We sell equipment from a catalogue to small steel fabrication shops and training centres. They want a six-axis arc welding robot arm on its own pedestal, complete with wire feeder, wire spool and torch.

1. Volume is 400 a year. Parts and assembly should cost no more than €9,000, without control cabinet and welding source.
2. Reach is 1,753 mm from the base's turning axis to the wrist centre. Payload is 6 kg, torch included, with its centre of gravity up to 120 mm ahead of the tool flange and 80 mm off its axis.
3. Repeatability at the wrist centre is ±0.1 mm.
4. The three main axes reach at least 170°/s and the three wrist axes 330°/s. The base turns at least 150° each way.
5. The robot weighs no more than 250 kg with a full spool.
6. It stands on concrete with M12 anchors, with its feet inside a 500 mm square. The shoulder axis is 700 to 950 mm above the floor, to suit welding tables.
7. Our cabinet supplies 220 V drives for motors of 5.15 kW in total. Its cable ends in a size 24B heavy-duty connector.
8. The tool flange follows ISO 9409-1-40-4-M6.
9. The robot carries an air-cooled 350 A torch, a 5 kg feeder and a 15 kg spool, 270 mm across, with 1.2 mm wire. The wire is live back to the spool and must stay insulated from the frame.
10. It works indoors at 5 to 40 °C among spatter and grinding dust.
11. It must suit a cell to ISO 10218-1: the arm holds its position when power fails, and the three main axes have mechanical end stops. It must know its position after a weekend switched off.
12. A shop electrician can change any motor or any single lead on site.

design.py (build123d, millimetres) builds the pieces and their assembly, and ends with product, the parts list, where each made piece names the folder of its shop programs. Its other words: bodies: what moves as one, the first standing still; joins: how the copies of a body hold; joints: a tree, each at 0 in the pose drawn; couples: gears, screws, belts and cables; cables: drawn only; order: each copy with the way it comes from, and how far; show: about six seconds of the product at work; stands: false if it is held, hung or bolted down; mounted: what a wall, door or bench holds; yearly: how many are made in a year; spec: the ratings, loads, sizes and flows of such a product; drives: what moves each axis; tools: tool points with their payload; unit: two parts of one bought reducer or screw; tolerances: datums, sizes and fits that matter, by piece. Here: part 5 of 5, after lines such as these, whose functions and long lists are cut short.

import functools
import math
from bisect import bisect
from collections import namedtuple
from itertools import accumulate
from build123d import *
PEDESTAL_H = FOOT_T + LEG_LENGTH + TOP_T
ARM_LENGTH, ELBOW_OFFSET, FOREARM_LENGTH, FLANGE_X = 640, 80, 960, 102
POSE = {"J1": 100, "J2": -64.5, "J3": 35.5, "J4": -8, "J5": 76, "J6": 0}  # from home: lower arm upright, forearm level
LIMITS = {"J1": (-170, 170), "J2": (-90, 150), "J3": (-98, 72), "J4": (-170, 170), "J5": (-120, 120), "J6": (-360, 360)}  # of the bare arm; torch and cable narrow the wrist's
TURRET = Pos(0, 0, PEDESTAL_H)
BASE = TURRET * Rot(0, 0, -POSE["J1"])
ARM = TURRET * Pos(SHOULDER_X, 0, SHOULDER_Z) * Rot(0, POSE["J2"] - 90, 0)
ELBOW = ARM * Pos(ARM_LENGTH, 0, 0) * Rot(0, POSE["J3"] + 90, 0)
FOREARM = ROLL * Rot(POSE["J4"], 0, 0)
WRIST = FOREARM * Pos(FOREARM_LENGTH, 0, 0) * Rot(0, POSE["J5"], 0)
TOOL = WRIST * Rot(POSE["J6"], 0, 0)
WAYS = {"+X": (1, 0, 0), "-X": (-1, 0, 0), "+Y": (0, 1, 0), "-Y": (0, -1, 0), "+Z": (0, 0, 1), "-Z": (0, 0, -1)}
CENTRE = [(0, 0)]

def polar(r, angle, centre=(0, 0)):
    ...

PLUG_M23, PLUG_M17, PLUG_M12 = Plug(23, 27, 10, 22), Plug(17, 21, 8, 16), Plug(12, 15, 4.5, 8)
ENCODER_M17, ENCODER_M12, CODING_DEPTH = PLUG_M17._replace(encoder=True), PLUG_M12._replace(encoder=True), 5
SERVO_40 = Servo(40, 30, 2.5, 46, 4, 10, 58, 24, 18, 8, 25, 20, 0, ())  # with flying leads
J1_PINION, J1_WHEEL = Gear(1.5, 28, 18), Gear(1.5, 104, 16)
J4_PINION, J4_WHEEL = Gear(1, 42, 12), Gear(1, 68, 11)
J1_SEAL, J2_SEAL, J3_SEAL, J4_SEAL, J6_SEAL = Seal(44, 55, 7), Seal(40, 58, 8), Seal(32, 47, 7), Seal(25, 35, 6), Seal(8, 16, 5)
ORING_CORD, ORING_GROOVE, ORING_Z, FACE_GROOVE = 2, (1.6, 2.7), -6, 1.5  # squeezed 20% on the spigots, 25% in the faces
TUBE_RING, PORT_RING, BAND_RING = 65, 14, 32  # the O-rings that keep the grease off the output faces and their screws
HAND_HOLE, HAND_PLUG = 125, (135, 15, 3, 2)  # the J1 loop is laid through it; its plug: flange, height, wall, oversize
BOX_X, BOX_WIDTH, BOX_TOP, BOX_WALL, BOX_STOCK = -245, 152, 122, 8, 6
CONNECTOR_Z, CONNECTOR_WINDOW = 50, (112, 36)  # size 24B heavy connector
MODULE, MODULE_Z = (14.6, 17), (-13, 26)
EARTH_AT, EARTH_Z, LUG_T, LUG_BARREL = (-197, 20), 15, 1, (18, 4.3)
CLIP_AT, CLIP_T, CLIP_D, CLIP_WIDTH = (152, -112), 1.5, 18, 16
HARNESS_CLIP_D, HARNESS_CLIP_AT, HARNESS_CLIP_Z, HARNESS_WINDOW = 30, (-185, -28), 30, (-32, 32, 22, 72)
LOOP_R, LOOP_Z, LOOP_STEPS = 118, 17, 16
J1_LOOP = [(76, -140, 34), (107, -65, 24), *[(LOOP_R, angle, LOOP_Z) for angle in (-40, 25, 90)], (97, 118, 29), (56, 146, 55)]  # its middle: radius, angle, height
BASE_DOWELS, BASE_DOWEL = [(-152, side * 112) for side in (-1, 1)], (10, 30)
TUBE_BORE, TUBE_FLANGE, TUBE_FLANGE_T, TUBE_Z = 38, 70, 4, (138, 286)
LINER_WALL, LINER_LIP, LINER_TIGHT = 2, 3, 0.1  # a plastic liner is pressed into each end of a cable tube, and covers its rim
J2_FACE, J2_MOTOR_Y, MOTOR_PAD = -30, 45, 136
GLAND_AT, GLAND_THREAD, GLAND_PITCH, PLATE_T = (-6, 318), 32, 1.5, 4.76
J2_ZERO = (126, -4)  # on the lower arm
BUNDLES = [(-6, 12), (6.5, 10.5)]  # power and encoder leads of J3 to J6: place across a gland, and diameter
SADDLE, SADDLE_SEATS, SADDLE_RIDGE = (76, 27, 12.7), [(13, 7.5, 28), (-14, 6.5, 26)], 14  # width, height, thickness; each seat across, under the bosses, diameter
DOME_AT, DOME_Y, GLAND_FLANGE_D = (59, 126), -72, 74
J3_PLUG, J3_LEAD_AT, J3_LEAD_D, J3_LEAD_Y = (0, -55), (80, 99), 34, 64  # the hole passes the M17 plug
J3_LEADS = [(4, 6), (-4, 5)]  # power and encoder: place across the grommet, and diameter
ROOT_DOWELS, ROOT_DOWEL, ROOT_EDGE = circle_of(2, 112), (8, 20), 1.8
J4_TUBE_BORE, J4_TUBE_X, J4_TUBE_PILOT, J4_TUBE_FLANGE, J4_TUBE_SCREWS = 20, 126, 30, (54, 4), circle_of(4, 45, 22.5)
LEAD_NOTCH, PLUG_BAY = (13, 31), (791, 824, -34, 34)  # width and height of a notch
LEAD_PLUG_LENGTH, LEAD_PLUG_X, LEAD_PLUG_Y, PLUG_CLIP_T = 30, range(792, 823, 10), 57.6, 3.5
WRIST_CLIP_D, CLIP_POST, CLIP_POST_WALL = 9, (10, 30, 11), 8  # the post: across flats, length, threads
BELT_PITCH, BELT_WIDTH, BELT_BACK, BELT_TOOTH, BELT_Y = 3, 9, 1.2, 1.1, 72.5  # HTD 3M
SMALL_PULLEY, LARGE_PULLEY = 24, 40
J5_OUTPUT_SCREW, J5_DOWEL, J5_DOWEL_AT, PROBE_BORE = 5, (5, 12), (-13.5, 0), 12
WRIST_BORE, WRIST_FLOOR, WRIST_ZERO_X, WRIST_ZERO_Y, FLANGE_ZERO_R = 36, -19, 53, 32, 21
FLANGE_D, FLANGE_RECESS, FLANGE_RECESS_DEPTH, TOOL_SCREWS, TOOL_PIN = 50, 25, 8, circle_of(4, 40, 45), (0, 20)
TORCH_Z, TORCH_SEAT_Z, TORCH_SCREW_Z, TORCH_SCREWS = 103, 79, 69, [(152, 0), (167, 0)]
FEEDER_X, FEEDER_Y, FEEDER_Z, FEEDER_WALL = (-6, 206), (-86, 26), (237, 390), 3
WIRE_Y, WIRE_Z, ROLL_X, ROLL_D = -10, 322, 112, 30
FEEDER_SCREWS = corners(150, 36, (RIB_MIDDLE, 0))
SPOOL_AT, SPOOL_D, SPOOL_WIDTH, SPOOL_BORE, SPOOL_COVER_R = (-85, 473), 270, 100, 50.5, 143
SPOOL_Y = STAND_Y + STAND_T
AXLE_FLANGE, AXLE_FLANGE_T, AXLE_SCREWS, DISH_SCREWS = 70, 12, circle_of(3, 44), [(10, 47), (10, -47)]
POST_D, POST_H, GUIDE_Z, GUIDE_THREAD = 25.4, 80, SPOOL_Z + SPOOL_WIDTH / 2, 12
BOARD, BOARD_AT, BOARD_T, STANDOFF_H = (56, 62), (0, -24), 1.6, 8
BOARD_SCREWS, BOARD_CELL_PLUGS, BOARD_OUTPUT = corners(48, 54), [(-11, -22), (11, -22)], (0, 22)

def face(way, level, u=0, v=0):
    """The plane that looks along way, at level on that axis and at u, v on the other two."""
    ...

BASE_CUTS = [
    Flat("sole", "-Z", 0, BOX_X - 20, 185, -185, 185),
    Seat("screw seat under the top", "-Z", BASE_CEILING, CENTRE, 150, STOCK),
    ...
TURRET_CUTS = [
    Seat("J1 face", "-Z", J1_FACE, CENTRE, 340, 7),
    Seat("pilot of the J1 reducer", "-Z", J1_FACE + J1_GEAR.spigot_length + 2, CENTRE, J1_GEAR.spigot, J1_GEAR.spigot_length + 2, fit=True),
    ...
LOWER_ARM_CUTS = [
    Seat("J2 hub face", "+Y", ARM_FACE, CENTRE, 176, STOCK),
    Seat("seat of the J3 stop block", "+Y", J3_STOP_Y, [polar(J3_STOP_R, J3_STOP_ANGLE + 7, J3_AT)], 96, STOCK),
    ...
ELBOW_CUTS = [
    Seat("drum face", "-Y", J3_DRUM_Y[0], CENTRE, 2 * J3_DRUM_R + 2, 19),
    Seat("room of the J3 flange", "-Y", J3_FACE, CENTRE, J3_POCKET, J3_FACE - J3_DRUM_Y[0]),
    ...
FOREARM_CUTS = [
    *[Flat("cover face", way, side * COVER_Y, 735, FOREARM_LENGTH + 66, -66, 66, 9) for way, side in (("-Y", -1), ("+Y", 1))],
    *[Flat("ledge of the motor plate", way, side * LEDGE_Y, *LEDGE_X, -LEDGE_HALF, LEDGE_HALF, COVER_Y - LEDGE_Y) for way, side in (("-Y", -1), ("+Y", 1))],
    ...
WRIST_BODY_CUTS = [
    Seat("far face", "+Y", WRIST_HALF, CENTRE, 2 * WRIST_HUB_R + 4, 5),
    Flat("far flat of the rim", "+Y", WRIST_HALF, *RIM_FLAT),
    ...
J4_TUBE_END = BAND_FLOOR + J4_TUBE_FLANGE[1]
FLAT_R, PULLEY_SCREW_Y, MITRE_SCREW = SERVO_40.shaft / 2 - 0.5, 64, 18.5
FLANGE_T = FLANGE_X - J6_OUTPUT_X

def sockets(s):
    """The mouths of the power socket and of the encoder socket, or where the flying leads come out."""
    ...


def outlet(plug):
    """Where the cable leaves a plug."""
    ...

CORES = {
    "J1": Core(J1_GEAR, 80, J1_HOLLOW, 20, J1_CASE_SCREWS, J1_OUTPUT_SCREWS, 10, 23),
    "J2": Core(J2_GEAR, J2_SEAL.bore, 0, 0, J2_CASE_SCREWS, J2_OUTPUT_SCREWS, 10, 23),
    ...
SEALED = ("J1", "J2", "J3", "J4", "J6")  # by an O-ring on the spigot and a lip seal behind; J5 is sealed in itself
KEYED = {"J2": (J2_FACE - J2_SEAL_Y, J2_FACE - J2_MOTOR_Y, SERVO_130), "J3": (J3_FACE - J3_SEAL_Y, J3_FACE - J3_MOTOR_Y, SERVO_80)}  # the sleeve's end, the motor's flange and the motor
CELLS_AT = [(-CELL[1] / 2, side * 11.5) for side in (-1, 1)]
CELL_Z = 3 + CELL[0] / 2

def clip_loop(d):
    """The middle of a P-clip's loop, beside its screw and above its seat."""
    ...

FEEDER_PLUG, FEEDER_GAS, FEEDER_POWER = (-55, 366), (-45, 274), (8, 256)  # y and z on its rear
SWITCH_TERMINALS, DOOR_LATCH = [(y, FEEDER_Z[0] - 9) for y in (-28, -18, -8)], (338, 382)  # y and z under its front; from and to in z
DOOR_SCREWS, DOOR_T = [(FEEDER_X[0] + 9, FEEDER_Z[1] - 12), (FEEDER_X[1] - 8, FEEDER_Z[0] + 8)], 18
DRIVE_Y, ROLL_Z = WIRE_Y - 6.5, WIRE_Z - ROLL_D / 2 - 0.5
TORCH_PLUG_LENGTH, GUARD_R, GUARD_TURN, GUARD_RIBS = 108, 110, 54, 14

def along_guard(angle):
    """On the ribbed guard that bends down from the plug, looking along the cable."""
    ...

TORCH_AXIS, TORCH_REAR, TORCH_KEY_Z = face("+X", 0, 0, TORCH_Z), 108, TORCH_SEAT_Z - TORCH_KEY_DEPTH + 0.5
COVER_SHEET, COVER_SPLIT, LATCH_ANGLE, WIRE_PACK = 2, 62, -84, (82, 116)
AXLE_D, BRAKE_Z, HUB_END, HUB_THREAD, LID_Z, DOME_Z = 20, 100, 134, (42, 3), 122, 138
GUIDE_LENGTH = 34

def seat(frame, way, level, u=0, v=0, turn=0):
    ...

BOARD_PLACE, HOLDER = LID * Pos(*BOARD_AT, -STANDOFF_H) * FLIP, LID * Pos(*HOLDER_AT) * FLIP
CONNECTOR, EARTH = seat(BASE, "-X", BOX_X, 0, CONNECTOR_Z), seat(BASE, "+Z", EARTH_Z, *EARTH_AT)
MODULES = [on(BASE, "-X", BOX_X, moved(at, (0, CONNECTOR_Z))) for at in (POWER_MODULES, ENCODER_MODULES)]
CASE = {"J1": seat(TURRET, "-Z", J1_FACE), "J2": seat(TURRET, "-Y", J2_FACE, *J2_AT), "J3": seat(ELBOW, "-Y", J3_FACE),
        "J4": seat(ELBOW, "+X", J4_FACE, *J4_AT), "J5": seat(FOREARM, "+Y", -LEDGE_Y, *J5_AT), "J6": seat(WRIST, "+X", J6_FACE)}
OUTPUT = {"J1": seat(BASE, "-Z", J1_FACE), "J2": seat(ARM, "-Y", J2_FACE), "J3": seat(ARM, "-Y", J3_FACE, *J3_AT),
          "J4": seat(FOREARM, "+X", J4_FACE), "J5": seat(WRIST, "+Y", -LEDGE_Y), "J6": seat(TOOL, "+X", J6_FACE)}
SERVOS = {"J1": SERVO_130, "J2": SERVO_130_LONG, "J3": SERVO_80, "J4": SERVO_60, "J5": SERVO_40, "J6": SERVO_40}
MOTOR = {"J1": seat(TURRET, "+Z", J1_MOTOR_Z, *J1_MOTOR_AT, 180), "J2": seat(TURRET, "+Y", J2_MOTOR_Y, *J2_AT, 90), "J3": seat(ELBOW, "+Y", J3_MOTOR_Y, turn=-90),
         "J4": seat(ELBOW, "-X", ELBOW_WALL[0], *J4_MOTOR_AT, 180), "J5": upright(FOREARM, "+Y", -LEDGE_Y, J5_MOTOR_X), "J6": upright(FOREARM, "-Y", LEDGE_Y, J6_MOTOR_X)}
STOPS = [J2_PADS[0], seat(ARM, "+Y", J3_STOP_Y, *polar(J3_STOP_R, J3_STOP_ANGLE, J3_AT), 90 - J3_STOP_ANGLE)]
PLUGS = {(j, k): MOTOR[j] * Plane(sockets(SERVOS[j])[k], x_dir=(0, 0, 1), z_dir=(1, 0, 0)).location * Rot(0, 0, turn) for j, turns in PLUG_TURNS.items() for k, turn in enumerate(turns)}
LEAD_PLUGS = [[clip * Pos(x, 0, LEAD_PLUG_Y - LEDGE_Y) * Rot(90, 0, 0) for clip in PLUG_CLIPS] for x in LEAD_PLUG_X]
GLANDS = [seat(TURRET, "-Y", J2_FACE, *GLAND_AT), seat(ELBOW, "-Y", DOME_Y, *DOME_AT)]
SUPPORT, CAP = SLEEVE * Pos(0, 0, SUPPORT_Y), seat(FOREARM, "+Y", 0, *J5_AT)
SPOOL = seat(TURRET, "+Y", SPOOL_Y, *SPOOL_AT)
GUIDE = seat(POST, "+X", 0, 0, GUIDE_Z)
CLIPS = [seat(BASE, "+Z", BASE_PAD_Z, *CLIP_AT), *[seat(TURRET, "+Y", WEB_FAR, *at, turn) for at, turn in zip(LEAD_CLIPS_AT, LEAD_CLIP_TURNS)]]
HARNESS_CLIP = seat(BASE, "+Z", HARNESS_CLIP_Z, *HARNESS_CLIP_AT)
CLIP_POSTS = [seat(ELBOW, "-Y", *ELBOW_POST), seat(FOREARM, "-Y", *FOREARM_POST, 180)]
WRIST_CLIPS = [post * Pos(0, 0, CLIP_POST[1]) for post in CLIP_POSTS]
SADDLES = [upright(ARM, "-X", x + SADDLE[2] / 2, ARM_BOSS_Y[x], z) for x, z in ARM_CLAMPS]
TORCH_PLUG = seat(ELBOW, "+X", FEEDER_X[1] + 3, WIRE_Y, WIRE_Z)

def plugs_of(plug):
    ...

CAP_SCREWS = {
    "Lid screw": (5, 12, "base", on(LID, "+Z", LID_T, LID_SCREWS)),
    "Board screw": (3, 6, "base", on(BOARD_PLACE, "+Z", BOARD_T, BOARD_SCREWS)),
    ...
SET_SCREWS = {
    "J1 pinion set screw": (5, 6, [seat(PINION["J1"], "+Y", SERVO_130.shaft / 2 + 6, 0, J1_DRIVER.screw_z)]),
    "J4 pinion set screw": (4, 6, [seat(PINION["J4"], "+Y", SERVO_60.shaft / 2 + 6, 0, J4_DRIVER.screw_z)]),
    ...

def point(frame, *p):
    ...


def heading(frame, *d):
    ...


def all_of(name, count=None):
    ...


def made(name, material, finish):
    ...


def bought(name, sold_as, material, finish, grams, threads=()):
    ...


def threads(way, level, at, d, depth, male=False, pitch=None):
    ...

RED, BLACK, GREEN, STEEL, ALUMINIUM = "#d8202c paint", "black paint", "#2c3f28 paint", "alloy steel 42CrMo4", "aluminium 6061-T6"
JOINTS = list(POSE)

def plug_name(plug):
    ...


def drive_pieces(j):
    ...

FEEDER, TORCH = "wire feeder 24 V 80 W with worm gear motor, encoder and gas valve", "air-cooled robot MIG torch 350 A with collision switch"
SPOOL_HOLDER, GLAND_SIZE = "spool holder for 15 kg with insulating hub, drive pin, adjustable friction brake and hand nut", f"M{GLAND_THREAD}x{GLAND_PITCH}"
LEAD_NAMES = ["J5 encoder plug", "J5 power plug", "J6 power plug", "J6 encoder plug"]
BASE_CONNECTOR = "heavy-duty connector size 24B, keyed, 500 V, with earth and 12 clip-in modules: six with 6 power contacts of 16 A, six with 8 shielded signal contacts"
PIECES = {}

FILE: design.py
for entry in (
    made("Pedestal foot", "mild steel S235", GREEN), made("Pedestal leg", "mild steel S235", GREEN), made("Pedestal top", "mild steel S235", GREEN),
    made("Base", "cast iron", BLACK), made("Box lid", "mild steel S235", BLACK), made("Battery board", "FR4", "green plastic"),
    made("Stop pin", STEEL, "blackened steel"), made("Base stop pin", STEEL, "blackened steel"), made("Stop block", "steel C45", "blackened steel"), made("J1 cable tube", "steel C45", "steel"),
    made("Turret", "ductile iron", RED), made("Lower arm", "ductile iron", RED), made("Elbow", "aluminium A356", RED), made("Forearm", "aluminium A356", RED), made("Wrist body", "aluminium A356", RED),
    made("Elbow cover", "aluminium A356", BLACK), made("Wrist cover", "aluminium A356", "#26272b paint"),
    *[made(name, STEEL, "steel") for name in ("J1 wheel", "J1 pinion", "J4 wheel", "J4 pinion")],
    *[made(name, "mild steel S235", BLACK) for name in ("Gland plate", "Gland flange", "Feeder bracket", "Spool stand")],
    made("Motor plate", "mild steel S235", "zinc steel"), made("J4 band", ALUMINIUM, "#1e1e22 anodised aluminium"), made("J4 cable tube", "steel C45", "steel"),
    made("Bevel sleeve", "steel C45", "steel"), made("Bevel shaft", "steel C45", "steel"), made("Tool flange", "steel C45", "blackened steel"),
    made("Insulating disc", "phenolic laminate", "#c9ab86 plastic"), made("Torch bracket", ALUMINIUM, "#d6c7a8 anodised aluminium"), made("Feeder pad", "acetal (POM)", "black plastic"),
    made("Guide post", "phenolic laminate", "#c9ab86 plastic"), made("Bearing cap", "steel C45", "steel"), made("Plug clip", "PA12", "black plastic"),
    made("J1 liner", "acetal (POM)", "white plastic"), made("J4 liner", "acetal (POM)", "white plastic"), made("Cable saddle", "mild steel S235", BLACK),
    *[drive_pieces(j) for j in JOINTS],
    {name: {"bought": f"ISO4762 M{d}x{length}", "finish": "blackened steel" if "Elbow cover" in name or "Feeder" in name else "zinc steel"} for name, (d, length, *_) in CAP_SCREWS.items()},
    {name: {"bought": f"ISO4026 M{d}x{length}", "finish": "zinc steel" if "plug" in name else "blackened steel"} for name, (d, length, _) in SET_SCREWS.items()},
    {"Foot bolt": {"bought": "ISO4017 M16x45"}, "Foot washer": {"bought": "ISO7089 M16"}, "Lid nut": {"bought": "DIN466 M6"}},
    {f"{name} dowel": {"bought": "ISO2338 {}x{}".format(*size)} for name, size in (("Base", BASE_DOWEL), ("Root", ROOT_DOWEL), ("J5", J5_DOWEL))},
    bought("Shear sleeve", "slotted spring pin ISO 13337 14 x 20", "spring steel", "blackened steel", 9), bought("Mitre shim", "shim ring 8 x 11 x 0.5", "spring steel", "steel", 0.2),
    *[bought(f"Centre bearing {side} ring", "ball bearing 6811, 55 x 72 x 9", "bearing steel 100Cr6", "steel", grams) for side, grams in (("inner", 30), ("outer", 53))],
    bought("Tool pin", "zirconia dowel pin 6 g6 x 30", "ceramic", "white plastic", 5), bought("Insulating bush", "insulating shoulder bush for M6, 8 x 8", "phenolic laminate", "#c9ab86 plastic", 1),
    {f"Support bearing {side} ring": {"bought": "BEARING 6805"} for side in ("inner", "outer")},
    *[bought(f"Shaft bearing {side} ring", "ball bearing 698-2RS C3, 8 x 19 x 6", "bearing steel 100Cr6", "steel", grams) for side, grams in (("inner", 2), ("outer", 5))],
    {f"{j} O-ring": {"bought": f"ORING {CORES[j].gear.spigot - 2 * ORING_CORD}x{ORING_CORD}"} for j in SEALED},
    {f"{name} O-ring": {"bought": f"ORING {bore}x{ORING_CORD}"} for name, bore in (("Tube", TUBE_RING), ("Port", PORT_RING), ("Band", BAND_RING), ("Sleeve", WRIST_BORE))},
    *[bought(f"{j} lip seal", "rotary shaft seal {:g} x {:g} x {:g} FKM".format(*s), "rubber FKM", "brown rubber", round(s.outside ** 2 / 230)) for j, s in zip(SEALED, (J1_SEAL, J2_SEAL, J3_SEAL, J4_SEAL, J6_SEAL))],
    bought("Stop buffer", "polyurethane buffer sleeve 25 x 20 x 29", "TPU", "#c8242c plastic", 6), bought("Stop pad", "polyurethane buffer pad 20 x 25 x 16", "TPU", "#c8b43c plastic", 10),
    bought("Motor pulley", f"timing pulley HTD 3M {SMALL_PULLEY} teeth bore 8, flanged", ALUMINIUM, "aluminium", 14, threads("+X", 9, [(0, PULLEY_SCREW_Y)], 3, 5)),
    *[bought(f"{j} pulley", f"timing pulley HTD 3M {count} teeth bore 8, without flanges", ALUMINIUM, "aluminium", grams, threads("+X", 11, [(0, BELT_Y)], 3, 7))
      for j, count, grams in (("J5", LARGE_PULLEY, 27), ("J6", SMALL_PULLEY, 8))],
    *[bought(plug_name(p), f"angled plug M{p.thread}, {rating}", "zinc", "nickel", grams, threads("+Z", 0, CENTRE, p.thread, p.grip, False, 1))
      for p, rating, grams in ((PLUG_M23, "power coding, 6 poles, 630 V 30 A", 110), (PLUG_M17, "power coding, 6 poles, 630 V 14 A", 50), (PLUG_M12, "M-coded, 6 poles, 630 V 12 A", 14),
                               (ENCODER_M17, "signal coding, 8 poles, 60 V 3.6 A", 50), (ENCODER_M12, "A-coded, 8 poles, 30 V 2 A", 14))],
    *[bought(name, f"in-line plug and socket, {rating}, key {'AB'[name.startswith('J6')]}", "PA6", finish, 3)
      for name in LEAD_NAMES for rating, finish in [("power, 6 poles, 250 V 4 A", "orange plastic") if "power" in name else ("signal, 7 poles, 30 V 1 A", "green plastic")]],
    bought("J5 belt", "toothed belt HTD 393-3M-9, 3 mm pitch", "rubber CR", "black rubber", 9), bought("J6 belt", "toothed belt HTD 276-3M-9, 3 mm pitch", "rubber CR", "black rubber", 6),
    bought("Mitre gear", "hardened mitre bevel gear module 1.25, 20 teeth, bore 8", "case-hardening steel 16MnCr5", "blackened steel", 24, threads("+X", 9, [(0, MITRE_SCREW)], 3, 5)),
    bought("Conduit gland", f"split conduit gland {GLAND_SIZE} with strain relief insert", "PA6", "black plastic", 26, threads("+Z", 0, CENTRE, GLAND_THREAD, PLATE_T + 6, True, GLAND_PITCH)),
    bought("Gland ring nut", f"split ring nut {GLAND_SIZE}", "PA6", "black plastic", 2, threads("+Z", 0, CENTRE, GLAND_THREAD, 5, False, GLAND_PITCH)),
    bought("Grommet", f"slit grommet {J3_LEAD_D} for two cables", "rubber NBR", "black rubber", 11),
    bought("Hand hole plug", f"push-in blanking plug for a {HAND_HOLE} mm hole", "rubber NBR", "black rubber", 70),
    *[bought(name, f"rubber-lined P-clip {d} mm, DIN 3016", "stainless steel 304", "steel", grams) for name, d, grams in (("Cable clip", CLIP_D, 17), ("Harness clip", HARNESS_CLIP_D, 28), ("Wrist lead clip", WRIST_CLIP_D, 12))],
    bought("Clip post", f"hexagon standoff M6x{CLIP_POST[1]} female-female", "mild steel S235", "zinc steel", 16, threads("-Z", 0, CENTRE, 6, CLIP_POST[2]) + threads("+Z", CLIP_POST[1], CENTRE, 6, CLIP_POST[2])),
    bought("Base connector", BASE_CONNECTOR, "aluminium A380", "grey paint", 240),
    bought("Power module", BASE_CONNECTOR, "PC", "grey plastic", 12), bought("Encoder module", BASE_CONNECTOR, "PC", "grey plastic", 12),
    bought("Earth lug", "serrated ring terminal M5 for 2.5 mm2", "copper", "zinc steel", 1),
    bought("Standoff", "hexagon standoff M3x8 male-female", "brass C360", "brass", 2, threads("+Z", 0, CENTRE, 3, 3, True) + threads("+Z", STANDOFF_H, CENTRE, 3, 6)),
    bought("Cell holder", "clip for two AA size battery packs", "PA6", "black plastic", 12), bought("Encoder backup cell", "encoder battery pack ER14505 3.6 V with welded leads and plug", "stainless steel 304", "blue plastic", 18),
    bought("Feeder case", FEEDER, "ABS", "#3a3a44 plastic", 900,
           threads("-Z", FEEDER_Z[0], FEEDER_SCREWS, 6, 15) + threads("+Y", FEEDER_Y[1], DOOR_SCREWS, 4, 14) + threads("-X", FEEDER_X[0], [FEEDER_GAS], 12, FEEDER_WALL, False, 1)),
    bought("Feeder door", FEEDER, "ABS", "#c8303a plastic", 250),
    bought("Feed motor", FEEDER, "aluminium A380", "aluminium", 3600, threads("+X", FEEDER_X[1] + 3, [(WIRE_Y, WIRE_Z)], 24, 15, False, 1.5)),
    bought("Feed roll", FEEDER, STEEL, "steel", 220), bought("Gas valve", FEEDER, "brass C360", "brass", 200, threads("+X", FEEDER_X[0] + FEEDER_WALL, [FEEDER_GAS], 12, 12, True, 1)),
    bought("Torch plug", "torch cable plug with kink guard", "PA6", "black plastic", 300, threads("+Z", 0, CENTRE, 24, 14, True, 1.5)),
    bought("Torch mount", TORCH, ALUMINIUM, "#3c3e46 paint", 650, threads("-Z", TORCH_KEY_Z, TORCH_SCREWS, 6, 21)), bought("Neck nut", TORCH, "brass C360", "brass", 18),
    bought("Torch neck", TORCH, "copper", "#3c4650 paint", 150), bought("Gas nozzle", TORCH, "copper", "chrome", 60), bought("Contact tip", TORCH, "copper", "copper", 26),
    bought("Wire spool", "spool D270 with 15 kg of 1.2 mm welding wire", "mild steel S235", "#dfa59c plastic", 15600),  # the cover takes no larger spool
    bought("Spool axle", SPOOL_HOLDER, "steel C45", "zinc steel", 690, threads("-Z", 0, AXLE_SCREWS, 8, AXLE_FLANGE_T) + threads("+Z", DOME_Z + 16, CENTRE, 6, 16, True)),
    bought("Spool hub", SPOOL_HOLDER, "PA6-GF30", "black plastic", 250, threads("+Z", HUB_END, CENTRE, HUB_THREAD[0], 20, True, HUB_THREAD[1])),
    bought("Spool nut", f"hand nut M{HUB_THREAD[0]}x{HUB_THREAD[1]} for a spool hub", "PA6-GF30", "black plastic", 55, threads("-Z", 0, CENTRE, HUB_THREAD[0], 14, False, HUB_THREAD[1])),
    bought("Spool dish", "spool cover D270, back half", "PC", "clear", 220), bought("Spool lid", "spool cover D270, front half", "PC", "clear", 280),
    bought("Wire guide", "wire conduit quick connector", "brass C360", "copper", 50, threads("+Z", POST_D / 2, CENTRE, GUIDE_THREAD, POST_D + 2, True)),
):
    PIECES.update(entry)


def one(*names):
    return [name if name[-2] == "-" else f"{name}-1" for name in names]


def plug_copy(j, k):
    plug = SERVOS[j].plugs[k]
    return f"{plug_name(plug)}-{plugs_of(plug).index((j, k)) + 1}"


def lead_plugs(k):
    return [f"{name}-{k}" for name in LEAD_NAMES]


def fixed_side(j):
    return one(f"{j} motor stator", f"{j} brake", f"{j} encoder", f"{j} reducer case", *[f"{j} {seal}" for seal in ("O-ring", "lip seal") if j in SEALED], *[plug_copy(*key) for key in PLUGS if key[0] == j])

BODIES = {
    "base": one("Base", "J1 reducer output"),
    "turret": fixed_side("J1") + fixed_side("J2") + all_of("Stop pad", 2) + all_of("Shear sleeve", 2) + all_of("Grease plug")[:3] + one(
        "Turret", "Stop block", "Stop pin", "Stop buffer", "Centre bearing outer ring", "Cable clip-2", "Cable clip-3", "Gland plate", "Conduit gland-1", "Gland ring nut-1", "Spool stand", "Spool dish", "Spool axle", "Spool lid", "Lid nut", "Guide post", "Wire guide"),
    "lower arm": one("Lower arm", "J2 reducer output", "J3 reducer output", "Stop block-2", "Stop pad-3", "Stop pad-4", "Shear sleeve-3", "Shear sleeve-4") + all_of("Port O-ring", 2) + all_of("Cable saddle", 2) + all_of("Grease plug")[3:5],
    "elbow": fixed_side("J3") + fixed_side("J4") + all_of("Grease plug")[5:] + lead_plugs(2) + one("Plug clip-2", "Clip post", "Wrist lead clip") + one(
        "Elbow", "Elbow cover", "Gland flange", "Conduit gland-2", "Gland ring nut-2", "Grommet", "Feeder bracket-1", "Feeder bracket-2", "Feeder pad", "Feeder case", "Feeder door", "Feed motor", "Gas valve", "Torch plug"),
    "forearm": fixed_side("J5") + fixed_side("J6")[:3] + all_of("Root plug") + all_of("Root dowel", 2) + all_of("Band O-ring", 2) + all_of("Motor plate", 2) + all_of("Wrist cover", 2) + lead_plugs(1) + one(
        "Forearm", "J4 reducer output", "J4 band", "J4 cable tube", "J5 belt", "J6 belt", "Bearing cap", "Support bearing outer ring", "Plug clip", "J4 liner-1", "J4 liner-2", "Clip post-2", "Wrist lead clip-2"),
    "wrist": fixed_side("J6")[3:] + one("Wrist body", "J5 reducer output", "J5 dowel", "Port O-ring-3", "Bevel sleeve", "Sleeve O-ring", "Support bearing inner ring") + all_of("Shaft bearing outer ring", 2) + all_of("Wrist grease plug"),
    "tool": one("Tool flange", "J6 reducer output", "Tool pin", "Insulating disc", "Torch bracket", "Torch mount", "Neck nut", "Torch neck", "Gas nozzle", "Contact tip") + all_of("Insulating bush", 4),
    "J1 input": one("J1 reducer input", "J1 wheel", "Centre bearing inner ring"), "J1 rotor": one("J1 motor rotor", "J1 pinion", "J1 pinion set screw"),
    "J2 rotor": one("J2 motor rotor", "J2 reducer input"), "J3 rotor": one("J3 motor rotor", "J3 reducer input"),
    "J4 input": one("J4 reducer input", "J4 wheel"), "J4 rotor": one("J4 motor rotor", "J4 pinion", "J4 pinion set screw"),
    "J5 input": one("J5 reducer input", "J5 pulley", "Pulley set screw-4"), "J5 rotor": one("J5 motor rotor", "Motor pulley-1", "Pulley set screw-1"),
    "J6 input": one("J6 reducer input", "Mitre gear-2", "Mitre shim-2", "Mitre set screw-2"), "J6 rotor": one("J6 motor rotor", "Motor pulley-2", "Pulley set screw-2"),
    "bevel shaft": one("Bevel shaft", "Mitre gear-1", "Mitre shim-1", "Mitre set screw-1", "J6 pulley", "Pulley set screw-3") + all_of("Shaft bearing inner ring", 2),
    "feed roll": one("Feed roll"), "spool": one("Spool hub", "Wire spool", "Spool nut"),
}
for name, (_, _, link, _) in CAP_SCREWS.items():
    BODIES[link] += all_of(name)

X, Y, Z, BACK, NEAR, DOWN = (WAYS[way] for way in ("+X", "+Y", "+Z", "-X", "-Y", "-Z"))
LINKS = {"base": BASE, "turret": TURRET, "lower arm": ARM, "elbow": ELBOW, "forearm": FOREARM, "wrist": WRIST, "tool": TOOL}
AXES = {"J1": Z, "J2": Y, "J3": Y, "J4": X, "J5": Y, "J6": X}


def hinge(name, parent, child, place, axis, **more):
    return {"name": name, "type": "hinge", "on": parent, "moves": child, "at": point(place, 0, 0, 0), "axis": heading(LINKS[parent], *axis), **more}


def put(names, frame=TURRET, way=Z, travel=40, **more):
    return {"put": [n if n[0] == "@" else one(n)[0] for n in ([names] if isinstance(names, str) else names)], "from": heading(frame, *way), "travel": travel, **more}


def lead_in(name, frame, *moves):
    """As put, by several moves, counted from its place outward."""
    return {"put": [name], "path": [point(Rot(*frame.orientation), *move) for move in moves]}


def drive_in(name, part=slice(None)):
    """The steps that put in the screws of that name, one for each direction."""
    _, length, *_, where = {**CAP_SCREWS, **SET_SCREWS}[name]
    steps = {}
    for copy, place in list(zip(all_of(name, len(where)), where))[part]:
        steps.setdefault(tuple(round(v, 3) + 0 for v in heading(place, *Z)), put([], place, Z, length + 1))["put"].append(copy)
    return list(steps.values())


def group(name, *steps):
    return {"group": name, "steps": [s for step in steps for s in (step if isinstance(step, list) else [step])]}


def motor(j):
    return put([f"{j} motor stator", f"{j} motor rotor", f"{j} brake", f"{j} encoder"])


def reducer(j):
    steps = [put([f"{j} reducer case", f"{j} reducer output"] + [f"{j} reducer input"] * (j not in KEYED))]
    return steps + [{"put": one(f"{j} O-ring"), "in_place": "opened"}] * (j in SEALED)  # stretched over the spigot


def bearings(frame, way, **copies):
    return put([f"{name} bearing {side} ring-{k}" for name, k in copies.items() for side in ("inner", "outer")], frame, way, 50)


def gland(k, plate):
    return group(plate.lower(), put(plate), put(f"Conduit gland-{k}", GLANDS[k - 1]), put(f"Gland ring nut-{k}", GLANDS[k - 1], DOWN))


def stop(k, screw):
    block = STOPS[k - 1]
    return [put(all_of("Shear sleeve", 2 * k)[-2:], block), put(f"Stop block-{k}", block), *drive_in(screw), put(all_of("Stop pad", 2 * k)[-2:], block)]


def plug_in(j):
    return [put(plug_copy(j, k), PLUGS[j, k], Z, SERVOS[j].plugs[k].grip + 2) for k in (0, 1)]


def geared_motor(j):
    return group(f"{j} motor", motor(j), put(f"{j} pinion", MOTOR[j], DOWN, 60), drive_in(f"{j} pinion set screw"), plug_in(j) if j == "J4" else [])


def lined_tube(j, frame, *ways):
    return group(f"{j} tube", put(f"{j} cable tube"), [put(f"{j} liner-{k}", frame, way, 80) for k, way in enumerate(ways, 1)])


def sleeved_motor(j):
    return group(f"{j} motor", motor(j), put(f"{j} reducer input", MOTOR[j], DOWN, 60), drive_in(f"{j} draw screw"))


def clip_post(k, link, frame, *moves):
    """The clip is closed round the leads outside, goes in with them, and is screwed on through the wall."""
    name = f"{link.lower()} post"
    return [group(name, put(f"Clip post-{k}"), put(f"Wrist lead clip-{k}", CLIP_POSTS[k - 1]), drive_in(f"{link} clip screw")), lead_in(f"@{name}", frame, *moves), *drive_in(f"{link} post screw")]


def wrist_motor(j, k):
    return group(f"{j} motor", motor(j), put(f"Motor plate-{k}", MOTOR[j], DOWN), drive_in("Wrist motor screw", slice(4 * k - 4, 4 * k)), put(f"Motor pulley-{k}", MOTOR[j], DOWN), drive_in("Pulley set screw", slice(k - 1, k)))


ORDER = group(
    "robot",
    put(all_of("Pedestal foot", 4)), put(all_of("Pedestal leg", 4)), put("Pedestal top"), put(all_of("Base dowel", 2)),
    group("battery lid", put("Box lid"), put(all_of("Standoff", 4), way=DOWN), put("Cell holder", way=DOWN), drive_in("Holder screw"), put("Battery board", way=DOWN), drive_in("Board screw"), put(all_of("Encoder backup cell", 2), BASE, X, 70)),
    group("connector", put("Base connector"), [put(name, BASE, X) for name in all_of("Power module", 6) + all_of("Encoder module", 6)]),
    lined_tube("J1", TURRET, DOWN, Z), lined_tube("J4", ELBOW, BACK, X),
    group("base", put("Base"), put("Base stop pin", travel=60), put("@connector", BASE, BACK), drive_in("Connector screw"),
          put("Earth lug", travel=130), drive_in("Earth screw"), put("Harness clip", travel=110), drive_in("Harness clip screw"), put("@battery lid"), drive_in("Lid screw"),
          put("Cable clip"), drive_in("Clip screw"), put("@J1 tube"), put("Tube O-ring", travel=150)),
    group("J1 reducer", reducer("J1"), put("J1 wheel"), drive_in("J1 wheel screw"), bearings(TURRET, Z, Centre=1)),
    group("turret on its base", put("Turret"), put("J1 lip seal", way=DOWN, travel=80), put("@J1 reducer", way=DOWN, travel=80), drive_in("J1 case screw"), put("Stop pin", way=DOWN, travel=90), put("Stop buffer", way=DOWN, travel=70),
          put("@base", way=DOWN, travel=160), drive_in("J1 output screw"), drive_in("Grease plug", slice(0, 3))),
    put("@turret on its base"), put(all_of("Foot washer", 4)), put(all_of("Foot bolt", 4), travel=47),
    geared_motor("J1"), put("@J1 motor", travel=80), drive_in("J1 motor screw"), put("Cable clip-2", way=Y), put("Cable clip-3", way=BACK), drive_in("Lead clip screw"), plug_in("J1"),
    put("J2 lip seal", way=Y), group("J2 reducer", reducer("J2")), put("@J2 reducer", way=NEAR, travel=90), drive_in("J2 case screw"),
    sleeved_motor("J2"), put("@J2 motor", way=Y, travel=100), drive_in("J2 motor screw"), plug_in("J2"),
    stop(1, "J2 stop screw"),
    gland(1, "Gland plate"), put("@gland plate", way=NEAR, travel=110), drive_in("Gland plate screw"),
    group("lower arm", put("Lower arm"), stop(2, "J3 stop screw"), drive_in("Grease plug", slice(3, 5)), put(all_of("Port O-ring", 2), way=Y),
          lead_in("Cable saddle-1", ARM, (-70, 0, 0), (0, -80, 0)), lead_in("Cable saddle-2", ARM, (60, 0, 0), (0, -80, 0)), drive_in("Arm clamp screw")),
    put("@lower arm", way=NEAR, travel=60), drive_in("J2 output screw"),
    group("J3 reducer", reducer("J3")), sleeved_motor("J3"), geared_motor("J4"), gland(2, "Gland flange"),
    group("J4 reducer", reducer("J4"), put("J4 wheel", ELBOW, BACK), drive_in("J4 wheel screw")),
    group("J4 band", put("J4 band"), put(all_of("Root dowel", 2), ELBOW, X), put("Band O-ring-1", ELBOW, BACK, 50)),
    group("elbow", put("Elbow"), drive_in("Grease plug", slice(5, 8)), put("J3 lip seal", way=Y, travel=100), put("@J3 reducer", way=NEAR, travel=100), drive_in("J3 case screw"),
          put("@J3 motor", way=Y, travel=130), drive_in("J3 motor screw"), plug_in("J3"), put("J4 lip seal", ELBOW, X, 70), put("@J4 reducer", ELBOW, X, 60), drive_in("J4 case screw"),
          put("@J4 band", ELBOW, X, 60), drive_in("J4 output screw"),
          put("Band O-ring-2", ELBOW, X, 50), put("@J4 tube", ELBOW, X, 160), drive_in("Tube screw"), put("Grommet", way=Y),
          put("@gland flange", way=NEAR), drive_in("Gland flange screw"), drive_in("Elbow blanking screw")),
    put("@elbow", way=Y, travel=60), drive_in("J3 output screw"),
    # The outer bearing is pressed onto the bare shaft. It then goes into the sleeve, and the inner bearing onto both, under a punch that bears on both rings.
    group("bevel shaft", put("Bevel shaft"), bearings(WRIST, Y, Shaft=2)),
    group("bevel sleeve", put("Bevel sleeve"), bearings(WRIST, Y, Support=1), put("J6 lip seal", WRIST, Y), put("@bevel shaft", WRIST, Y, 70), bearings(WRIST, NEAR, Shaft=1),
          put("Sleeve O-ring", WRIST, NEAR), put("Mitre shim-1", WRIST, NEAR), put("Mitre gear-1", WRIST, NEAR), drive_in("Mitre set screw", slice(0, 1))),
    group("J5 reducer", reducer("J5")), group("J6 reducer", reducer("J6"), put("Mitre shim-2", WRIST, BACK), put("Mitre gear-2", WRIST, BACK), drive_in("Mitre set screw", slice(1, 2))),
    wrist_motor("J5", 1), wrist_motor("J6", 2), group("wrist body", put("Wrist body"), put(["J5 dowel", "Port O-ring-3"], WRIST, NEAR)),
    group("forearm", put("Forearm"), drive_in("Root plug"), put("@wrist body", WRIST, X, 110), put("@J5 reducer", WRIST, NEAR), drive_in("J5 case screw"), drive_in("J5 output screw"),
          put("@bevel sleeve", WRIST, Y, 70), drive_in("Sleeve screw"), put("Bearing cap", WRIST, Y), drive_in("Bearing cap screw"), put("@J6 reducer", WRIST, X, 70), drive_in("J6 case screw"), drive_in("Wrist grease plug"),
          put("Tool flange", WRIST, X), drive_in("Flange screw"), put("J5 pulley", WRIST, NEAR), put("J6 pulley", WRIST, Y), drive_in("Pulley set screw", slice(2, 4)),
          clip_post(2, "Forearm", FOREARM, (57, 0, 0), (0, 100, 0)), put("@J6 motor", FOREARM, Y, 130), put("@J5 motor", FOREARM, NEAR, 130), drive_in("Motor plate screw"),
          {"put": one("J5 belt", "J6 belt"), "in_place": "wound"},  # endless belts, slipped over the plain pulleys before the plates are tightened
          put("Plug clip", FOREARM, Y), drive_in("Plug clip screw"), put(lead_plugs(1), FOREARM, Y),
          put("Wrist cover-1", FOREARM, NEAR), put("Wrist cover-2", FOREARM, Y), drive_in("Wrist cover screw")),
    put("@forearm", FOREARM, X, 60), drive_in("Root screw"),
    clip_post(1, "Elbow", ELBOW, (0, -20, 0), (0, 0, 60), (-200, 0, 0)), put("@J4 motor", ELBOW, BACK, 200), drive_in("J4 motor screw"),
    group("elbow cover", put("Elbow cover"), put("Plug clip-2", ELBOW, X), drive_in("Break clip screw"), put(lead_plugs(2), ELBOW, X)),
    put("@elbow cover", ELBOW, BACK), drive_in("Elbow cover screw"), put("Hand hole plug", way=DOWN),
    group("wire guide", put("Guide post"), put("Wire guide", GUIDE)),
    group("spool holder", put("Spool stand"), put("Spool dish", way=Y), drive_in("Dish screw"), put(["Spool axle", "Spool hub"], way=Y, travel=80), drive_in("Axle screw"), put("@wire guide", way=Y), drive_in("Guide screw")),
    put("@spool holder", way=Y), drive_in("Stand screw"), put("Wire spool", way=Y, travel=140), put("Spool nut", way=Y), put("Spool lid", way=Y, travel=110), put("Lid nut", way=Y),
    group("feeder", put(["Feeder case", "Feeder door", "Feed motor", "Feed roll", "Gas valve"]), drive_in("Feeder door screw"), put("Feeder pad", ELBOW, DOWN), put(all_of("Feeder bracket", 2), ELBOW, DOWN), drive_in("Feeder screw")),
    put("@feeder", ELBOW, Z), drive_in("Feeder bracket screw, thread lock"), put("Torch plug", ELBOW, X),
    group("torch", put(["Torch mount", "Neck nut", "Torch neck", "Gas nozzle", "Contact tip"]), put("Torch bracket", TOOL, DOWN), drive_in("Torch screw")),
    put("Insulating disc", TOOL, X), put("Tool pin", TOOL, X), put("@torch", TOOL, X), put(all_of("Insulating bush", 4), TOOL, X, 20), drive_in("Tool screw"),
)["steps"]


def via(link, *points, frame=None):
    """Points of a cable on a link: x, y, z and the way that it runs there."""
    return [[link, point(frame or LINKS[link], *p[:3]), heading(frame or LINKS[link], *p[3:])] for p in points]


def cable(d, finish, *runs):
    return {"d": d, "finish": finish, "through": [p for run in runs for p in run]}


def socket(j, link, k):
    """Into a motor's power plug (0) or encoder plug (1)."""
    return via(link, (*outlet(SERVOS[j].plugs[k]), -1, 0, 0), frame=PLUGS[j, k])


def lead_plug(n, side):
    """Into the lower end (-1) of a plug in the bay, from inside the forearm, or out of its upper end (1)."""
    x, half = LEAD_PLUG_X[n], LEAD_PLUG_LENGTH / 2
    inward = min(max(x, PLUG_BAY[0] + 5), PLUG_BAY[1] - 5)
    return via("forearm", *[(x, LEAD_PLUG_Y, side * half, 0, 0, 1), (inward, LEAD_PLUG_Y - 15, side * (half + 15), 0, -side, 0)][::side])


def break_plug(n, side):
    """Into the near end (-1) of a plug in the elbow cover, or out of its far end (1)."""
    return via("elbow", (0, 0, side * LEAD_PLUG_LENGTH / 2, 0, 0, 1), frame=LEAD_PLUGS[n][1])


def module(k, n, way=1, up=0):
    """Out of the back of the power module (0) or encoder module (1) of an axis, or into it."""
    return via("base", (0, -up, MODULE_Z[0], 0, 0, -way), frame=MODULES[k][n])


def through_clip(link, clip, d, out=0, up=0, way=1):
    across, above = clip_loop(d)
    return via(link, *[(side * CLIP_WIDTH / 2, across + out, above + up, way, 0, 0) for side in (-way, way)], frame=clip)


@functools.cache
def j1_loop():
    """Frames across the harness, from its clip round the loop to the cable tube. It is clamped untwisted with J1 at home, so the turn of J1 is spread evenly over loop and tube."""
    (across, above), mouth = clip_loop(HARNESS_CLIP_D), TUBE_Z[0] - LINER_LIP
    start = Vector(*HARNESS_CLIP_AT, HARNESS_CLIP_Z) + (CLIP_WIDTH / 2, across, above)
    loop = Edge.make_spline([start, *[Vector(*polar(r, angle), z) for r, angle, z in J1_LOOP], Vector(0, 0, mouth)], [Vector(X), Vector(Z)])
    share = loop.length / (loop.length + TUBE_Z[1] - mouth)
    frames, side, before = [], Vector(X), Vector(Z)
    for t in (k / LOOP_STEPS for k in range(LOOP_STEPS, -1, -1)):
        way = loop % t
        side, before = side - (way + before) * (side.dot(way) / (1 + before.dot(way))), way
        frames.insert(0, BASE * Plane(loop @ t, x_dir=side, z_dir=way).location * Rot(0, 0, POSE["J1"] * share * t))
    return frames


def across_clip(x, y):
    """Where a place across the J1 tube, on the turret, lies across the clip in the base."""
    at, (across, above) = (HARNESS_CLIP.inverse() * j1_loop()[0] * Pos(x, y)).position, clip_loop(HARNESS_CLIP_D)
    return at.Y - across, at.Z - above


def through_j1(x, y):
    """From the clip in the base, round the loop and up the cable tube; x and y across the tube, on the turret."""
    # Only the clip holds it on the base; loop and liner guide it and let it turn, and their points are listed with the base
    return (through_clip("base", HARNESS_CLIP, HARNESS_CLIP_D, *across_clip(x, y)) + [p for frame in j1_loop()[1:] for p in via("base", (x, y, 0, 0, 0, 1), frame=frame)]
            + via("turret", (x, y, TUBE_Z[1] - 2, 0, 0, 1)))


def in_sleeve(k, n, turn=0):
    """The place of the power lead (0) or encoder lead (1) of J3 to J6 across its sleeve."""
    return polar((BUNDLES[k][1] - SLEEVED[k][n]) / 2, turn + 90 * n)


def to_sleeve(k, n):
    """From its module to the clip in the base, where the sleeve begins."""
    (u, v), (out, up) = across_clip(*SLEEVES_AT[k]), in_sleeve(k, n, 180 * k)
    return module(k, n + 2) + through_clip("base", HARNESS_CLIP, HARNESS_CLIP_D, u + out, v + (2 * k - 1) * up)[:1]


def through_arm(k, z):
    """Under both saddles, in the seat of the conduit (0) or of the welding bundle (1); z: its place between them."""
    across, under, _ = SADDLE_SEATS[k]
    return (via("lower arm", (across, under + 1.5, 34, 0, 0, -1), (across, under, SADDLE[2] / 2, 0, 0, -1), frame=SADDLES[0]) + via("lower arm", (220, -108, z, 1, 0, 0), (440, -106, z, 1, 0, 0))
            + via("lower arm", (across, under, SADDLE[2], 0, 0, -1), (across, under, -12, 0, -0.06, -1), frame=SADDLES[1]))


def elbow_gland(k, n):
    x, z = in_sleeve(k, n, -90)
    return via("elbow", (BUNDLES[k][0] + x, z, PLATE_T, 0, 0, -1), frame=GLANDS[1])


def to_wrist(n, y, z):
    """From its plug in the elbow cover, through the clip in the elbow, the J4 tube and the clip in the forearm; y and z across the tube."""
    return (break_plug(n, 1) + via("elbow", (-4, 37, 117 + 8 * n, 1, 0, -0.25), (36, 37 + y, 100 + 4.5 * n, 1, -0.2, -0.7)) + through_clip("elbow", WRIST_CLIPS[0], WRIST_CLIP_D, z, -y)
            + via("elbow", (J4_TUBE_X + 4, y + 2, ELBOW_OFFSET + z, 1, -0.1, 0)) + via("forearm", (J4_TUBE_END + 4, y, z, 1, 0, 0)) + through_clip("forearm", WRIST_CLIPS[1], WRIST_CLIP_D, -z, -y, -1))


SLEEVED, SLEEVES_AT = [(6, 5, 4, 4), (5, 4, 4, 4)], [(-5.6, -5.9), (5.7, -5.2)]  # the leads of J3 to J6 in each sleeve; the sleeves across the J1 tube
TORCH_GUARD_AT = (950, -124, 16, 1, 0.15, 0.05)
POWER, SIGNAL, RUBBER = "orange rubber", "green rubber", "black rubber"
# Supply rails, all from the cabinet through the base connector unless named:
#   motor phases, 220 V AC from one drive an axis: J1 9 A and J2 10 A (30 A peak, 1.5 mm2), J3 4.8 A (14 A, 1 mm2), J4 2.8 A (8.4 A, 0.75 mm2), J5 and J6 1.1 A (3.3 A, 0.3 mm2); an earth core in each cable
#   each lead is a finished cable, from its module in the base connector to its plug; those of J3 to J6 lie in two wrap-round sleeves and a two-part conduit as far as the elbow
#   J1 to J4 are plugged at the motor; J5 and J6 in the elbow cover, from where the wrist harness runs to the plugs under the far wrist cover
#   the harness is clamped on both sides of each axis: J1 in the base and on the turret, J2 and J3 at gland and saddle, J4 on two posts
#   all twelve leads through J1 are PUR robot cable for a twist of 360 degrees a metre each way; they are greased in loop and tube, and clamped untwisted with J1 at home, the middle of its range
#   brakes, 24 V DC, 2.9 A in all, from the drives' brake outputs, two cores in each motor's power cable
#   encoders, 5 V DC, 0.9 A in all, and one RS-485 pair each to its drive, in each motor's encoder cable
#   encoder backup, 3.6 V, 0.3 mA, from the two cells through the battery board, spliced into the encoder cables at the connector
#   welding current 350 A, feed motor 24 V 3.5 A, gas valve 24 V 0.3 A, feed encoder and collision switch: from the welding source through the welding bundle
#   protective earth, 2.5 mm2, from the connector to a bare pad in the base, and to each motor's frame by its power cable
# The cabinet holds the mains breaker and the fuses. The stop buttons, on cabinet and pendant, and the torch's collision switch open two contactors ahead of the drives; the brakes then close.
CABLES = [
    cable(11, POWER, module(0, 0), through_j1(-5.6, 5.7), via("turret", (-22, 20, 315, -0.75, 0.55, 0.55)), through_clip("turret", CLIPS[2], CLIP_D, -3), socket("J1", "turret", 0)),
    cable(6, SIGNAL, module(1, 0), through_j1(-12.4, 0.4), via("turret", (-23, 16, 323, -0.55, 0.7, 0.6)), through_clip("turret", CLIPS[2], CLIP_D, 5.7), via("turret", (-78, 28, 430, -0.1, 0, 1)), socket("J1", "turret", 1)),
    cable(11, POWER, module(0, 1), through_j1(5.6, 5.7), via("turret", (44, 22, 326, 1, 0.55, 0)), through_clip("turret", CLIPS[1], CLIP_D, 3), via("turret", (130, 48, 298, 0.7, 0.6, 0.45)), socket("J2", "turret", 0)),
    cable(6, SIGNAL, module(1, 1), through_j1(12.2, 0), via("turret", (48, 19, 335, 1, 0.65, 0)), through_clip("turret", CLIPS[1], CLIP_D, -5.7),
          via("turret", (116, 66, 302, 0.3, 1, 0.1), (128, 150, 316, 0.2, 1, 0.1)), socket("J2", "turret", 1)),
    *[cable(d, finish, to_sleeve(k, n)) for k, finish in enumerate((POWER, SIGNAL)) for n, d in enumerate(SLEEVED[k])],  # the leads of J3 to J6
    *[cable(d, finish, through_j1(*at), via("turret", (across, 0, PLATE_T + 4, 0, 0, 1), frame=GLANDS[0])) for (across, d), at, finish in zip(BUNDLES, SLEEVES_AT, (POWER, SIGNAL))],  # their two sleeves
    cable(28, RUBBER,  # the conduit that carries these two through the lower arm
          via("turret", (GLAND_AT[0], J2_FACE - 22, GLAND_AT[1], 0, -1, 0), (48, -140, 300, 1, -0.35, -0.1), (122, -146, 360, 0, 0.2, 1)), through_arm(0, 45),
          via("elbow", (-40, -146, 20, 0, -0.3, 1), (18, -156, 104, 0.8, 0.3, 0.6), (DOME_AT[0], DOME_Y - 22, DOME_AT[1], 0, 1, 0))),
    *[cable(d, finish, elbow_gland(k, 0), via("elbow", (56 + 10 * k, -34, 102 - 5 * k, 0.2, 1, -0.4), *[(J3_LEAD_AT[0] + across, J3_LEAD_Y + y, J3_LEAD_AT[1], 0, 1, 0) for y in (-9, 4)], *way), socket("J3", "elbow", k))
      for k, ((across, d), finish, way) in enumerate(zip(J3_LEADS, (POWER, SIGNAL), ([(58, 130, 94, -0.7, 0.8, -0.3), (14, 166, 72, -0.7, 0, -0.7)], [(62, 170, 96, -0.4, 1, -0.15), (16, 226, 72, -0.7, 0, -0.7)])))],
    cable(5, POWER, elbow_gland(0, 1), via("elbow", (76, -50, 126, 1, 0.3, 0), (100, -44, 104, 0, 0.1, -1), (82, -40, 84, -1, 0.1, 0)), socket("J4", "elbow", 0)),
    cable(4, SIGNAL, elbow_gland(1, 1), socket("J4", "elbow", 1)),
    *[cable(4, (POWER, SIGNAL)[k], elbow_gland(k, lead), via("elbow", (30, -46, z, -1, 0.2, 0), (-4, -37, z, -1, 0.2, 0)), break_plug(n, -1))
      for n, (k, lead, z) in enumerate(((1, 2, 116), (0, 2, 122), (0, 3, 146), (1, 3, 151)))],  # J5 and J6, as far as the elbow cover
    *[cable(4, finish, to_wrist(n, y, z), via("forearm", (LEAD_PLUG_X[n] - 8, 14 - 3 * n, -31, 1, 1, 0)), lead_plug(n, -1))  # the wrist harness
      for n, (finish, y, z) in enumerate(((SIGNAL, 2, -2), (POWER, -2, -2), (POWER, 2, 2), (SIGNAL, -2, 2)))],
    *[cable(4, finish, lead_plug(n, 1), via("forearm", *way), via("forearm", (*sockets(SERVO_40)[k], -1, 0, 0), frame=MOTOR[j]))  # the motors' own leads
      for n, (j, k, finish, way) in enumerate((("J5", 1, SIGNAL, [(800, 24, 34, 1, 0, 0)]), ("J5", 0, POWER, [(806, 10, 34, 0.3, -1, 0)]),
                                               ("J6", 0, POWER, [(830, 12, 34, 1, -0.6, 0)]), ("J6", 1, SIGNAL, [(826, 22, 30, 0.3, -1, 0), (846, -8, 32, 0.6, -1, 0), (858, -32, 28.5, 0, -1, 0)])))],
    *[cable(2.5, "red rubber", via("base", (-x, y, CELL_Z, 0.2, 0, 1), (22, y, 30, -0.5, 0.6, 0.5), frame=HOLDER), via("base", (*at, 9, 0, 0, -1), frame=BOARD_PLACE))
      for (x, y), at in zip(CELLS_AT, BOARD_CELL_PLUGS)],  # twin leads, cells to board
    cable(3, "red rubber", via("base", (*BOARD_OUTPUT, 9, 0, 0, 1), frame=BOARD_PLACE),  # board to the encoder cables, with a loop that lets the lid be lifted
          via("base", (-172, -52, 44, 0, 0, -1), (-188, -54, 20, -1, 0, 0), (-203, -54, 40, -0.1, 0, 1), (-210, -40, 72, -0.3, 1, 0.1)), module(1, 0, -1, 5)),
    cable(3.4, "#8fb52a rubber", via("base", (BOX_X, 50, CONNECTOR_Z, 1, 0, 0), (BOX_X + 22, 50, CONNECTOR_Z, 1, 0, 0), (-201, 56, 33, 0.2, 0, -1)), via("base", (0, *LUG_BARREL, 0, -1, 0), frame=EARTH)),  # protective earth
    cable(26, RUBBER,  # welding bundle: current, gas and feeder control
          via("base", (330, 620, 12 - PEDESTAL_H, -0.4, -1, 0), (222, 330, -330, -0.1, -0.4, 1), (209, 285, -96, 0, -0.05, 1), (205, 275, 62, -0.05, -0.1, 1)),
          via("turret", (194, -205, 318, -0.35, 0.3, 1), (148, -156, 392, -0.6, 0.5, 0.65)),
          through_arm(1, 10), via("lower arm", (690, -138, -20, 1, -0.2, 0.1))),
    cable(14, RUBBER, via("lower arm", (690, -138, -26, 1, -0.2, 0.1)), via("elbow", (-132, -144, 112, -1, 0, -0.3), (-188, -92, 64, -0.1, 1, -0.4), (-150, -40, 128, 0.6, 0.05, 1), (-78, -30, 200, 0.7, 0.4, 0.7),
                                                                              (FEEDER_X[0] - 12, *FEEDER_POWER, 1, 0, 0))),  # welding current, 50 mm2
    cable(10, RUBBER, via("lower arm", (690, -138, -14, 1, -0.2, 0.1)), via("elbow", (-124, -150, 96, -1, 0, -0.3), (-170, -108, 60, 0, 1, -0.4), (-132, -68, 132, 0.35, 0, 1), (-112, -66, 226, 0.3, 0.2, 1),
                                                                              (FEEDER_X[0] - 34, *FEEDER_GAS, 1, 0, 0))),  # gas
    cable(11, "grey rubber", via("lower arm", (690, -128, -20, 1, -0.1, -0.2)), via("elbow", (-72, -100, 210, -0.3, 0.2, 1), (-98, -72, 318, 0, 0.2, 1), (FEEDER_X[0] - 40, *FEEDER_PLUG, 1, 0, 0))),  # feeder control
    cable(2.5, "white plastic", via("lower arm", (J2_ZERO[0], -143, J2_ZERO[1], 0, -1, 0), (120, -147, -4, -1, 0, 0), (79, -142.5, -4, -1, 0.1, 0))),  # outer run of a cable tie on the welding bundle
    cable(1.2, "copper", via("turret", (SPOOL_AT[0] - WIRE_PACK[1], SPOOL_Y + GUIDE_Z, SPOOL_AT[1] + 4, 0, 0, 1)), via("turret", (0, 0, -POST_D / 2, 0, 0, 1), frame=GUIDE)),  # welding wire
    cable(13, RUBBER, via("turret", (0, 0, GUIDE_LENGTH, 0, 0, 1), (0, 0, GUIDE_LENGTH + 50, 0, 0, 1), frame=GUIDE)),  # kink guard of the wire conduit
    cable(9, RUBBER, via("turret", (0, 0, GUIDE_LENGTH + 50, 0, 0, 1), frame=GUIDE),  # wire conduit, with a plastic jacket
          via("turret", (-272, 200, 838, -1, -0.1, 0.1), (-461, 250, 596, -0.45, 0, -1), (-632, 100, 410, -1, -0.5, 0)),
          via("elbow", (-360, 35, 100, 0.4, -0.2, 1), (-150, -10, 294, 0.9, 0, 0.45), (-48, WIRE_Y, WIRE_Z, 1, 0, 0))),
    cable(23, "#34363a rubber", via("elbow", (0, 0, 0, 0, 0, 1), frame=TORCH_PLUG * along_guard(GUARD_TURN)),  # torch cable
          via("forearm", (581, -85, -25, 0.8, -0.12, -0.6), (720, -108, -66, 1, -0.1, 0.15), (862, -124, -10, 1, 0, 0.5), TORCH_GUARD_AT)),
    cable(28, "#34363a rubber", via("forearm", TORCH_GUARD_AT, (1026, -88, 2, 1, 1, -0.45)), via("tool", (TORCH_REAR, 0, TORCH_Z, 1, 0, 0))),  # its spring guard at the torch, without the ribs
    cable(3.5, "grey rubber", via("elbow", (FEEDER_X[1] + 2, *SWITCH_TERMINALS[-1], 1, 0, -0.1), (280, -10, 228, 1, 0, 0.25), (412, -12, 256, 1, -0.1, -0.3))),  # collision switch, on inside the torch cable
]


def pilots(cuts, datum, **positions):
    """All pilots of a casting are H7. The named one and the face round it are its datums; positions: the zones of others, from these."""
    seats = {cut.name.split(" the ")[-1].replace(" ", "_"): cut for cut in cuts if cut.name.startswith("pilot")}
    mouths = {name: face(cut.way, cut.level, *cut.at[0]).location * Pos(0, 0, cut.depth) for name, cut in seats.items()}
    r = seats[datum].d / 2
    return {"datums": [point(mouths[datum], 0, r + 3, 0), point(mouths[datum], 0, r, -3)],
            "features": [{"at": point(mouths[name], 0, 0, -3), "d": cut.d, "size": "H7", **({"position": positions[name]} if name in positions else {})} for name, cut in seats.items()]}

TOLERANCES = {
    "Base": pilots(BASE_CUTS, "J1_output"), "Turret": pilots(TURRET_CUTS, "J2_reducer", J2_motor=0.05, J1_reducer=0.1, J1_motor=0.1), "Lower arm": pilots(LOWER_ARM_CUTS, "J2_output"),
    "Elbow": pilots(ELBOW_CUTS, "J3_reducer", J3_motor=0.03, J4_reducer=0.04, J4_motor=0.04), "Forearm": pilots(FOREARM_CUTS, "J5_reducer", bearing_cap=0.02),
    "Wrist body": pilots(WRIST_BODY_CUTS, "J5_output", bevel_sleeve=0.02, J6_reducer=0.05),
    "Tool flange": {"features": [{"at": [0, 0, FLANGE_T - FLANGE_RECESS_DEPTH / 2], "d": FLANGE_RECESS, "size": "H7"}, {"at": [*TOOL_PIN, FLANGE_T / 2], "d": 6, "size": "H7"}]},
}
J1_STAGE, J4_STAGE = J1_WHEEL.teeth / J1_PINION.teeth, J4_WHEEL.teeth / J4_PINION.teeth
product = {
    "name": "Six-axis arc welding robot arm",
    "yearly": 400,
    "pieces": PIECES,
    "bodies": BODIES,
    "joins": [
        *[[leg, plate, "weld"] for k, leg in enumerate(all_of("Pedestal leg", 4), 1) for plate in (f"Pedestal foot-{k}", "Pedestal top-1")],  # MAG fillet welds all round
        *[[f"{j} lip seal-1", housing, "press"] for j, housing in zip(SEALED, one("Turret", "Turret", "Elbow", "Elbow", "Bevel sleeve"))],  # drawn as fitted, without the oversize of rim and lip
        *[[pad, host, "glue"] for pad, host in zip(all_of("Stop pad", 4), one("Stop block", "Turret", "Stop block-2", "Stop block-2"))], ["Stop buffer-1", "Stop pin-1", "glue"],
        ["Base stop pin-1", "Base-1", "glue"], ["Stop pin-1", "Turret-1", "glue"],  # retaining compound, which heat lets go
        *[[piece, host, "press"] for piece, host in zip(all_of("Shear sleeve", 4), one("Turret", "Turret", "Lower arm", "Lower arm"))],
        *[[f"{name} dowel-{k}", host, "press"] for name, host in (("Base", "Pedestal top-1"), ("Root", "J4 band-1")) for k in (1, 2)],
        ["J5 dowel-1", "Wrist body-1", "press"], *[[liner, f"{j} cable tube-1", "press"] for j in ("J1", "J4") for liner in all_of(f"{j} liner", 2)],
        *[[plug, f"Plug clip-{k}", "snap"] for k in (1, 2) for plug in lead_plugs(k)],
        *[[cell, "Cell holder-1", "clamp"] for cell in all_of("Encoder backup cell", 2)],
        *[[f"Shaft bearing {side} ring-{k}", host, "press"] for k in (1, 2) for side, host in (("inner", "Bevel shaft-1"), ("outer", "Bevel sleeve-1"))],  # on the shaft a light js5 fit
        ["Support bearing inner ring-1", "Bevel sleeve-1", "press"], ["Centre bearing inner ring-1", "J1 reducer input-1", "press"],  # their outer rings float
        ["Grommet-1", "Elbow-1", "press"], ["Hand hole plug-1", "Pedestal top-1", "press"], ["Tool pin-1", "Insulating disc-1", "glue"],
    ],
    "joints": [
        *[hinge(j, parent, child, OUTPUT[j], AXES[j], range=[limit - POSE[j] for limit in LIMITS[j]]) for j, parent, child in zip(JOINTS, LINKS, list(LINKS)[1:])],
        *[hinge(f"{j} rotor", parent, f"{j} rotor", MOTOR[j], axis) for j, parent, axis in zip(JOINTS, ("turret", "turret", "elbow", "elbow", "forearm", "forearm"), (Z, Y, Y, X, Y, Y))],
        *[hinge(f"{j} input", parent, f"{j} input", CASE[j], AXES[j]) for j, parent in (("J1", "turret"), ("J4", "elbow"), ("J5", "forearm"), ("J6", "wrist"))],
        hinge("bevel shaft", "wrist", "bevel shaft", SUPPORT, Y),
        hinge("feed roll", "elbow", "feed roll", seat(ELBOW, "+Y", DRIVE_Y, ROLL_X, ROLL_Z), Y),
        hinge("spool", "turret", "spool", SPOOL * Pos(0, 0, COVER_SPLIT), Y, holds_by=one("Spool axle", "Spool hub")),
    ],
    "couples": [
        *[{"follows": f"{j} rotor" if j in KEYED else f"{j} input", "drive": j, "ratio": sign * CORES[j].gear.ratio, "between": one(f"{j} reducer input", f"{j} reducer output"), "unit": True}
          for j, sign in zip(JOINTS, (-1, 1, -1, -1, -1, -1))],
        *[{"follows": f"{j} rotor", "drive": f"{j} input", "ratio": -stage, "between": one(f"{j} pinion", f"{j} wheel")} for j, stage in (("J1", J1_STAGE), ("J4", J4_STAGE))],
        {"follows": "J5 rotor", "drive": "J5 input", "between": one("Motor pulley-1", "J5 pulley"), "belt": "J5 belt-1"},
        {"follows": "bevel shaft", "drive": "J6 input", "ratio": -1, "between": one("Mitre gear-1", "Mitre gear-2")},
        {"follows": "J6 rotor", "drive": "bevel shaft", "between": one("Motor pulley-2", "J6 pulley"), "belt": "J6 belt-1"},
    ],
    # No rating is above the reducer's own, nor above the motor's torque times the ratio less the losses. At top speed J1 to J3 run at up to 4,150 rpm, J4 to J6 at 5,200.
    "drives": [
        *[{"joint": j, "by": one(f"{j} motor stator", f"{j} motor rotor"), "rated": rated, "peak": peak, "speed": speed, "brake": True, **({"with": "J5"} if j == "J6" else {})}
          for j, (rated, peak, speed) in zip(JOINTS, ((490, 1200, 195), (655, 1700, 197), (245, 730, 205), (50, 120, 385), (18, 40, 375), (7, 20, 624)))],
        {"joint": "feed roll", "by": one("Feed motor", "Feed roll"), "rated": 2.4, "peak": 6, "speed": 1200},
    ],
    "tools": [{"on": "Tool flange-1", "at": point(TOOL, FLANGE_X, 0, 0), "payload_kg": 6}],
    "tolerances": TOLERANCES,
    "cables": CABLES,
    "order": ORDER,
    "show": [
        {"move": {"J1": -25, "J2": 85, "J3": -5, "J5": -35}, "seconds": 1.5},
        {"move": {"J1": -35, "J2": 100, "J3": -12, "J4": 25, "J5": -55, "J6": 30}, "seconds": 0.8},
        {"move": {"J1": 5, "J2": 103, "J3": -16, "J4": -15, "J5": -52, "J6": -40, "feed roll": 2160, "spool": 280}, "seconds": 2.2, "steady": True},
        {"move": {"J1": 10, "J2": 120, "J3": -60, "J4": 60, "J5": -20, "J6": -120}, "seconds": 0.9},
        {"move": dict.fromkeys(JOINTS, 0), "seconds": 1.6},
    ],
    "stands": False,
    "mounted": all_of("Pedestal foot", 4),
    # The mass is an estimate: 170 kg of arm, and 55 kg of pedestal, feeder, spool and torch.
    "spec": {"grams": 225000, "volts": 220, "watts": 5150},
}
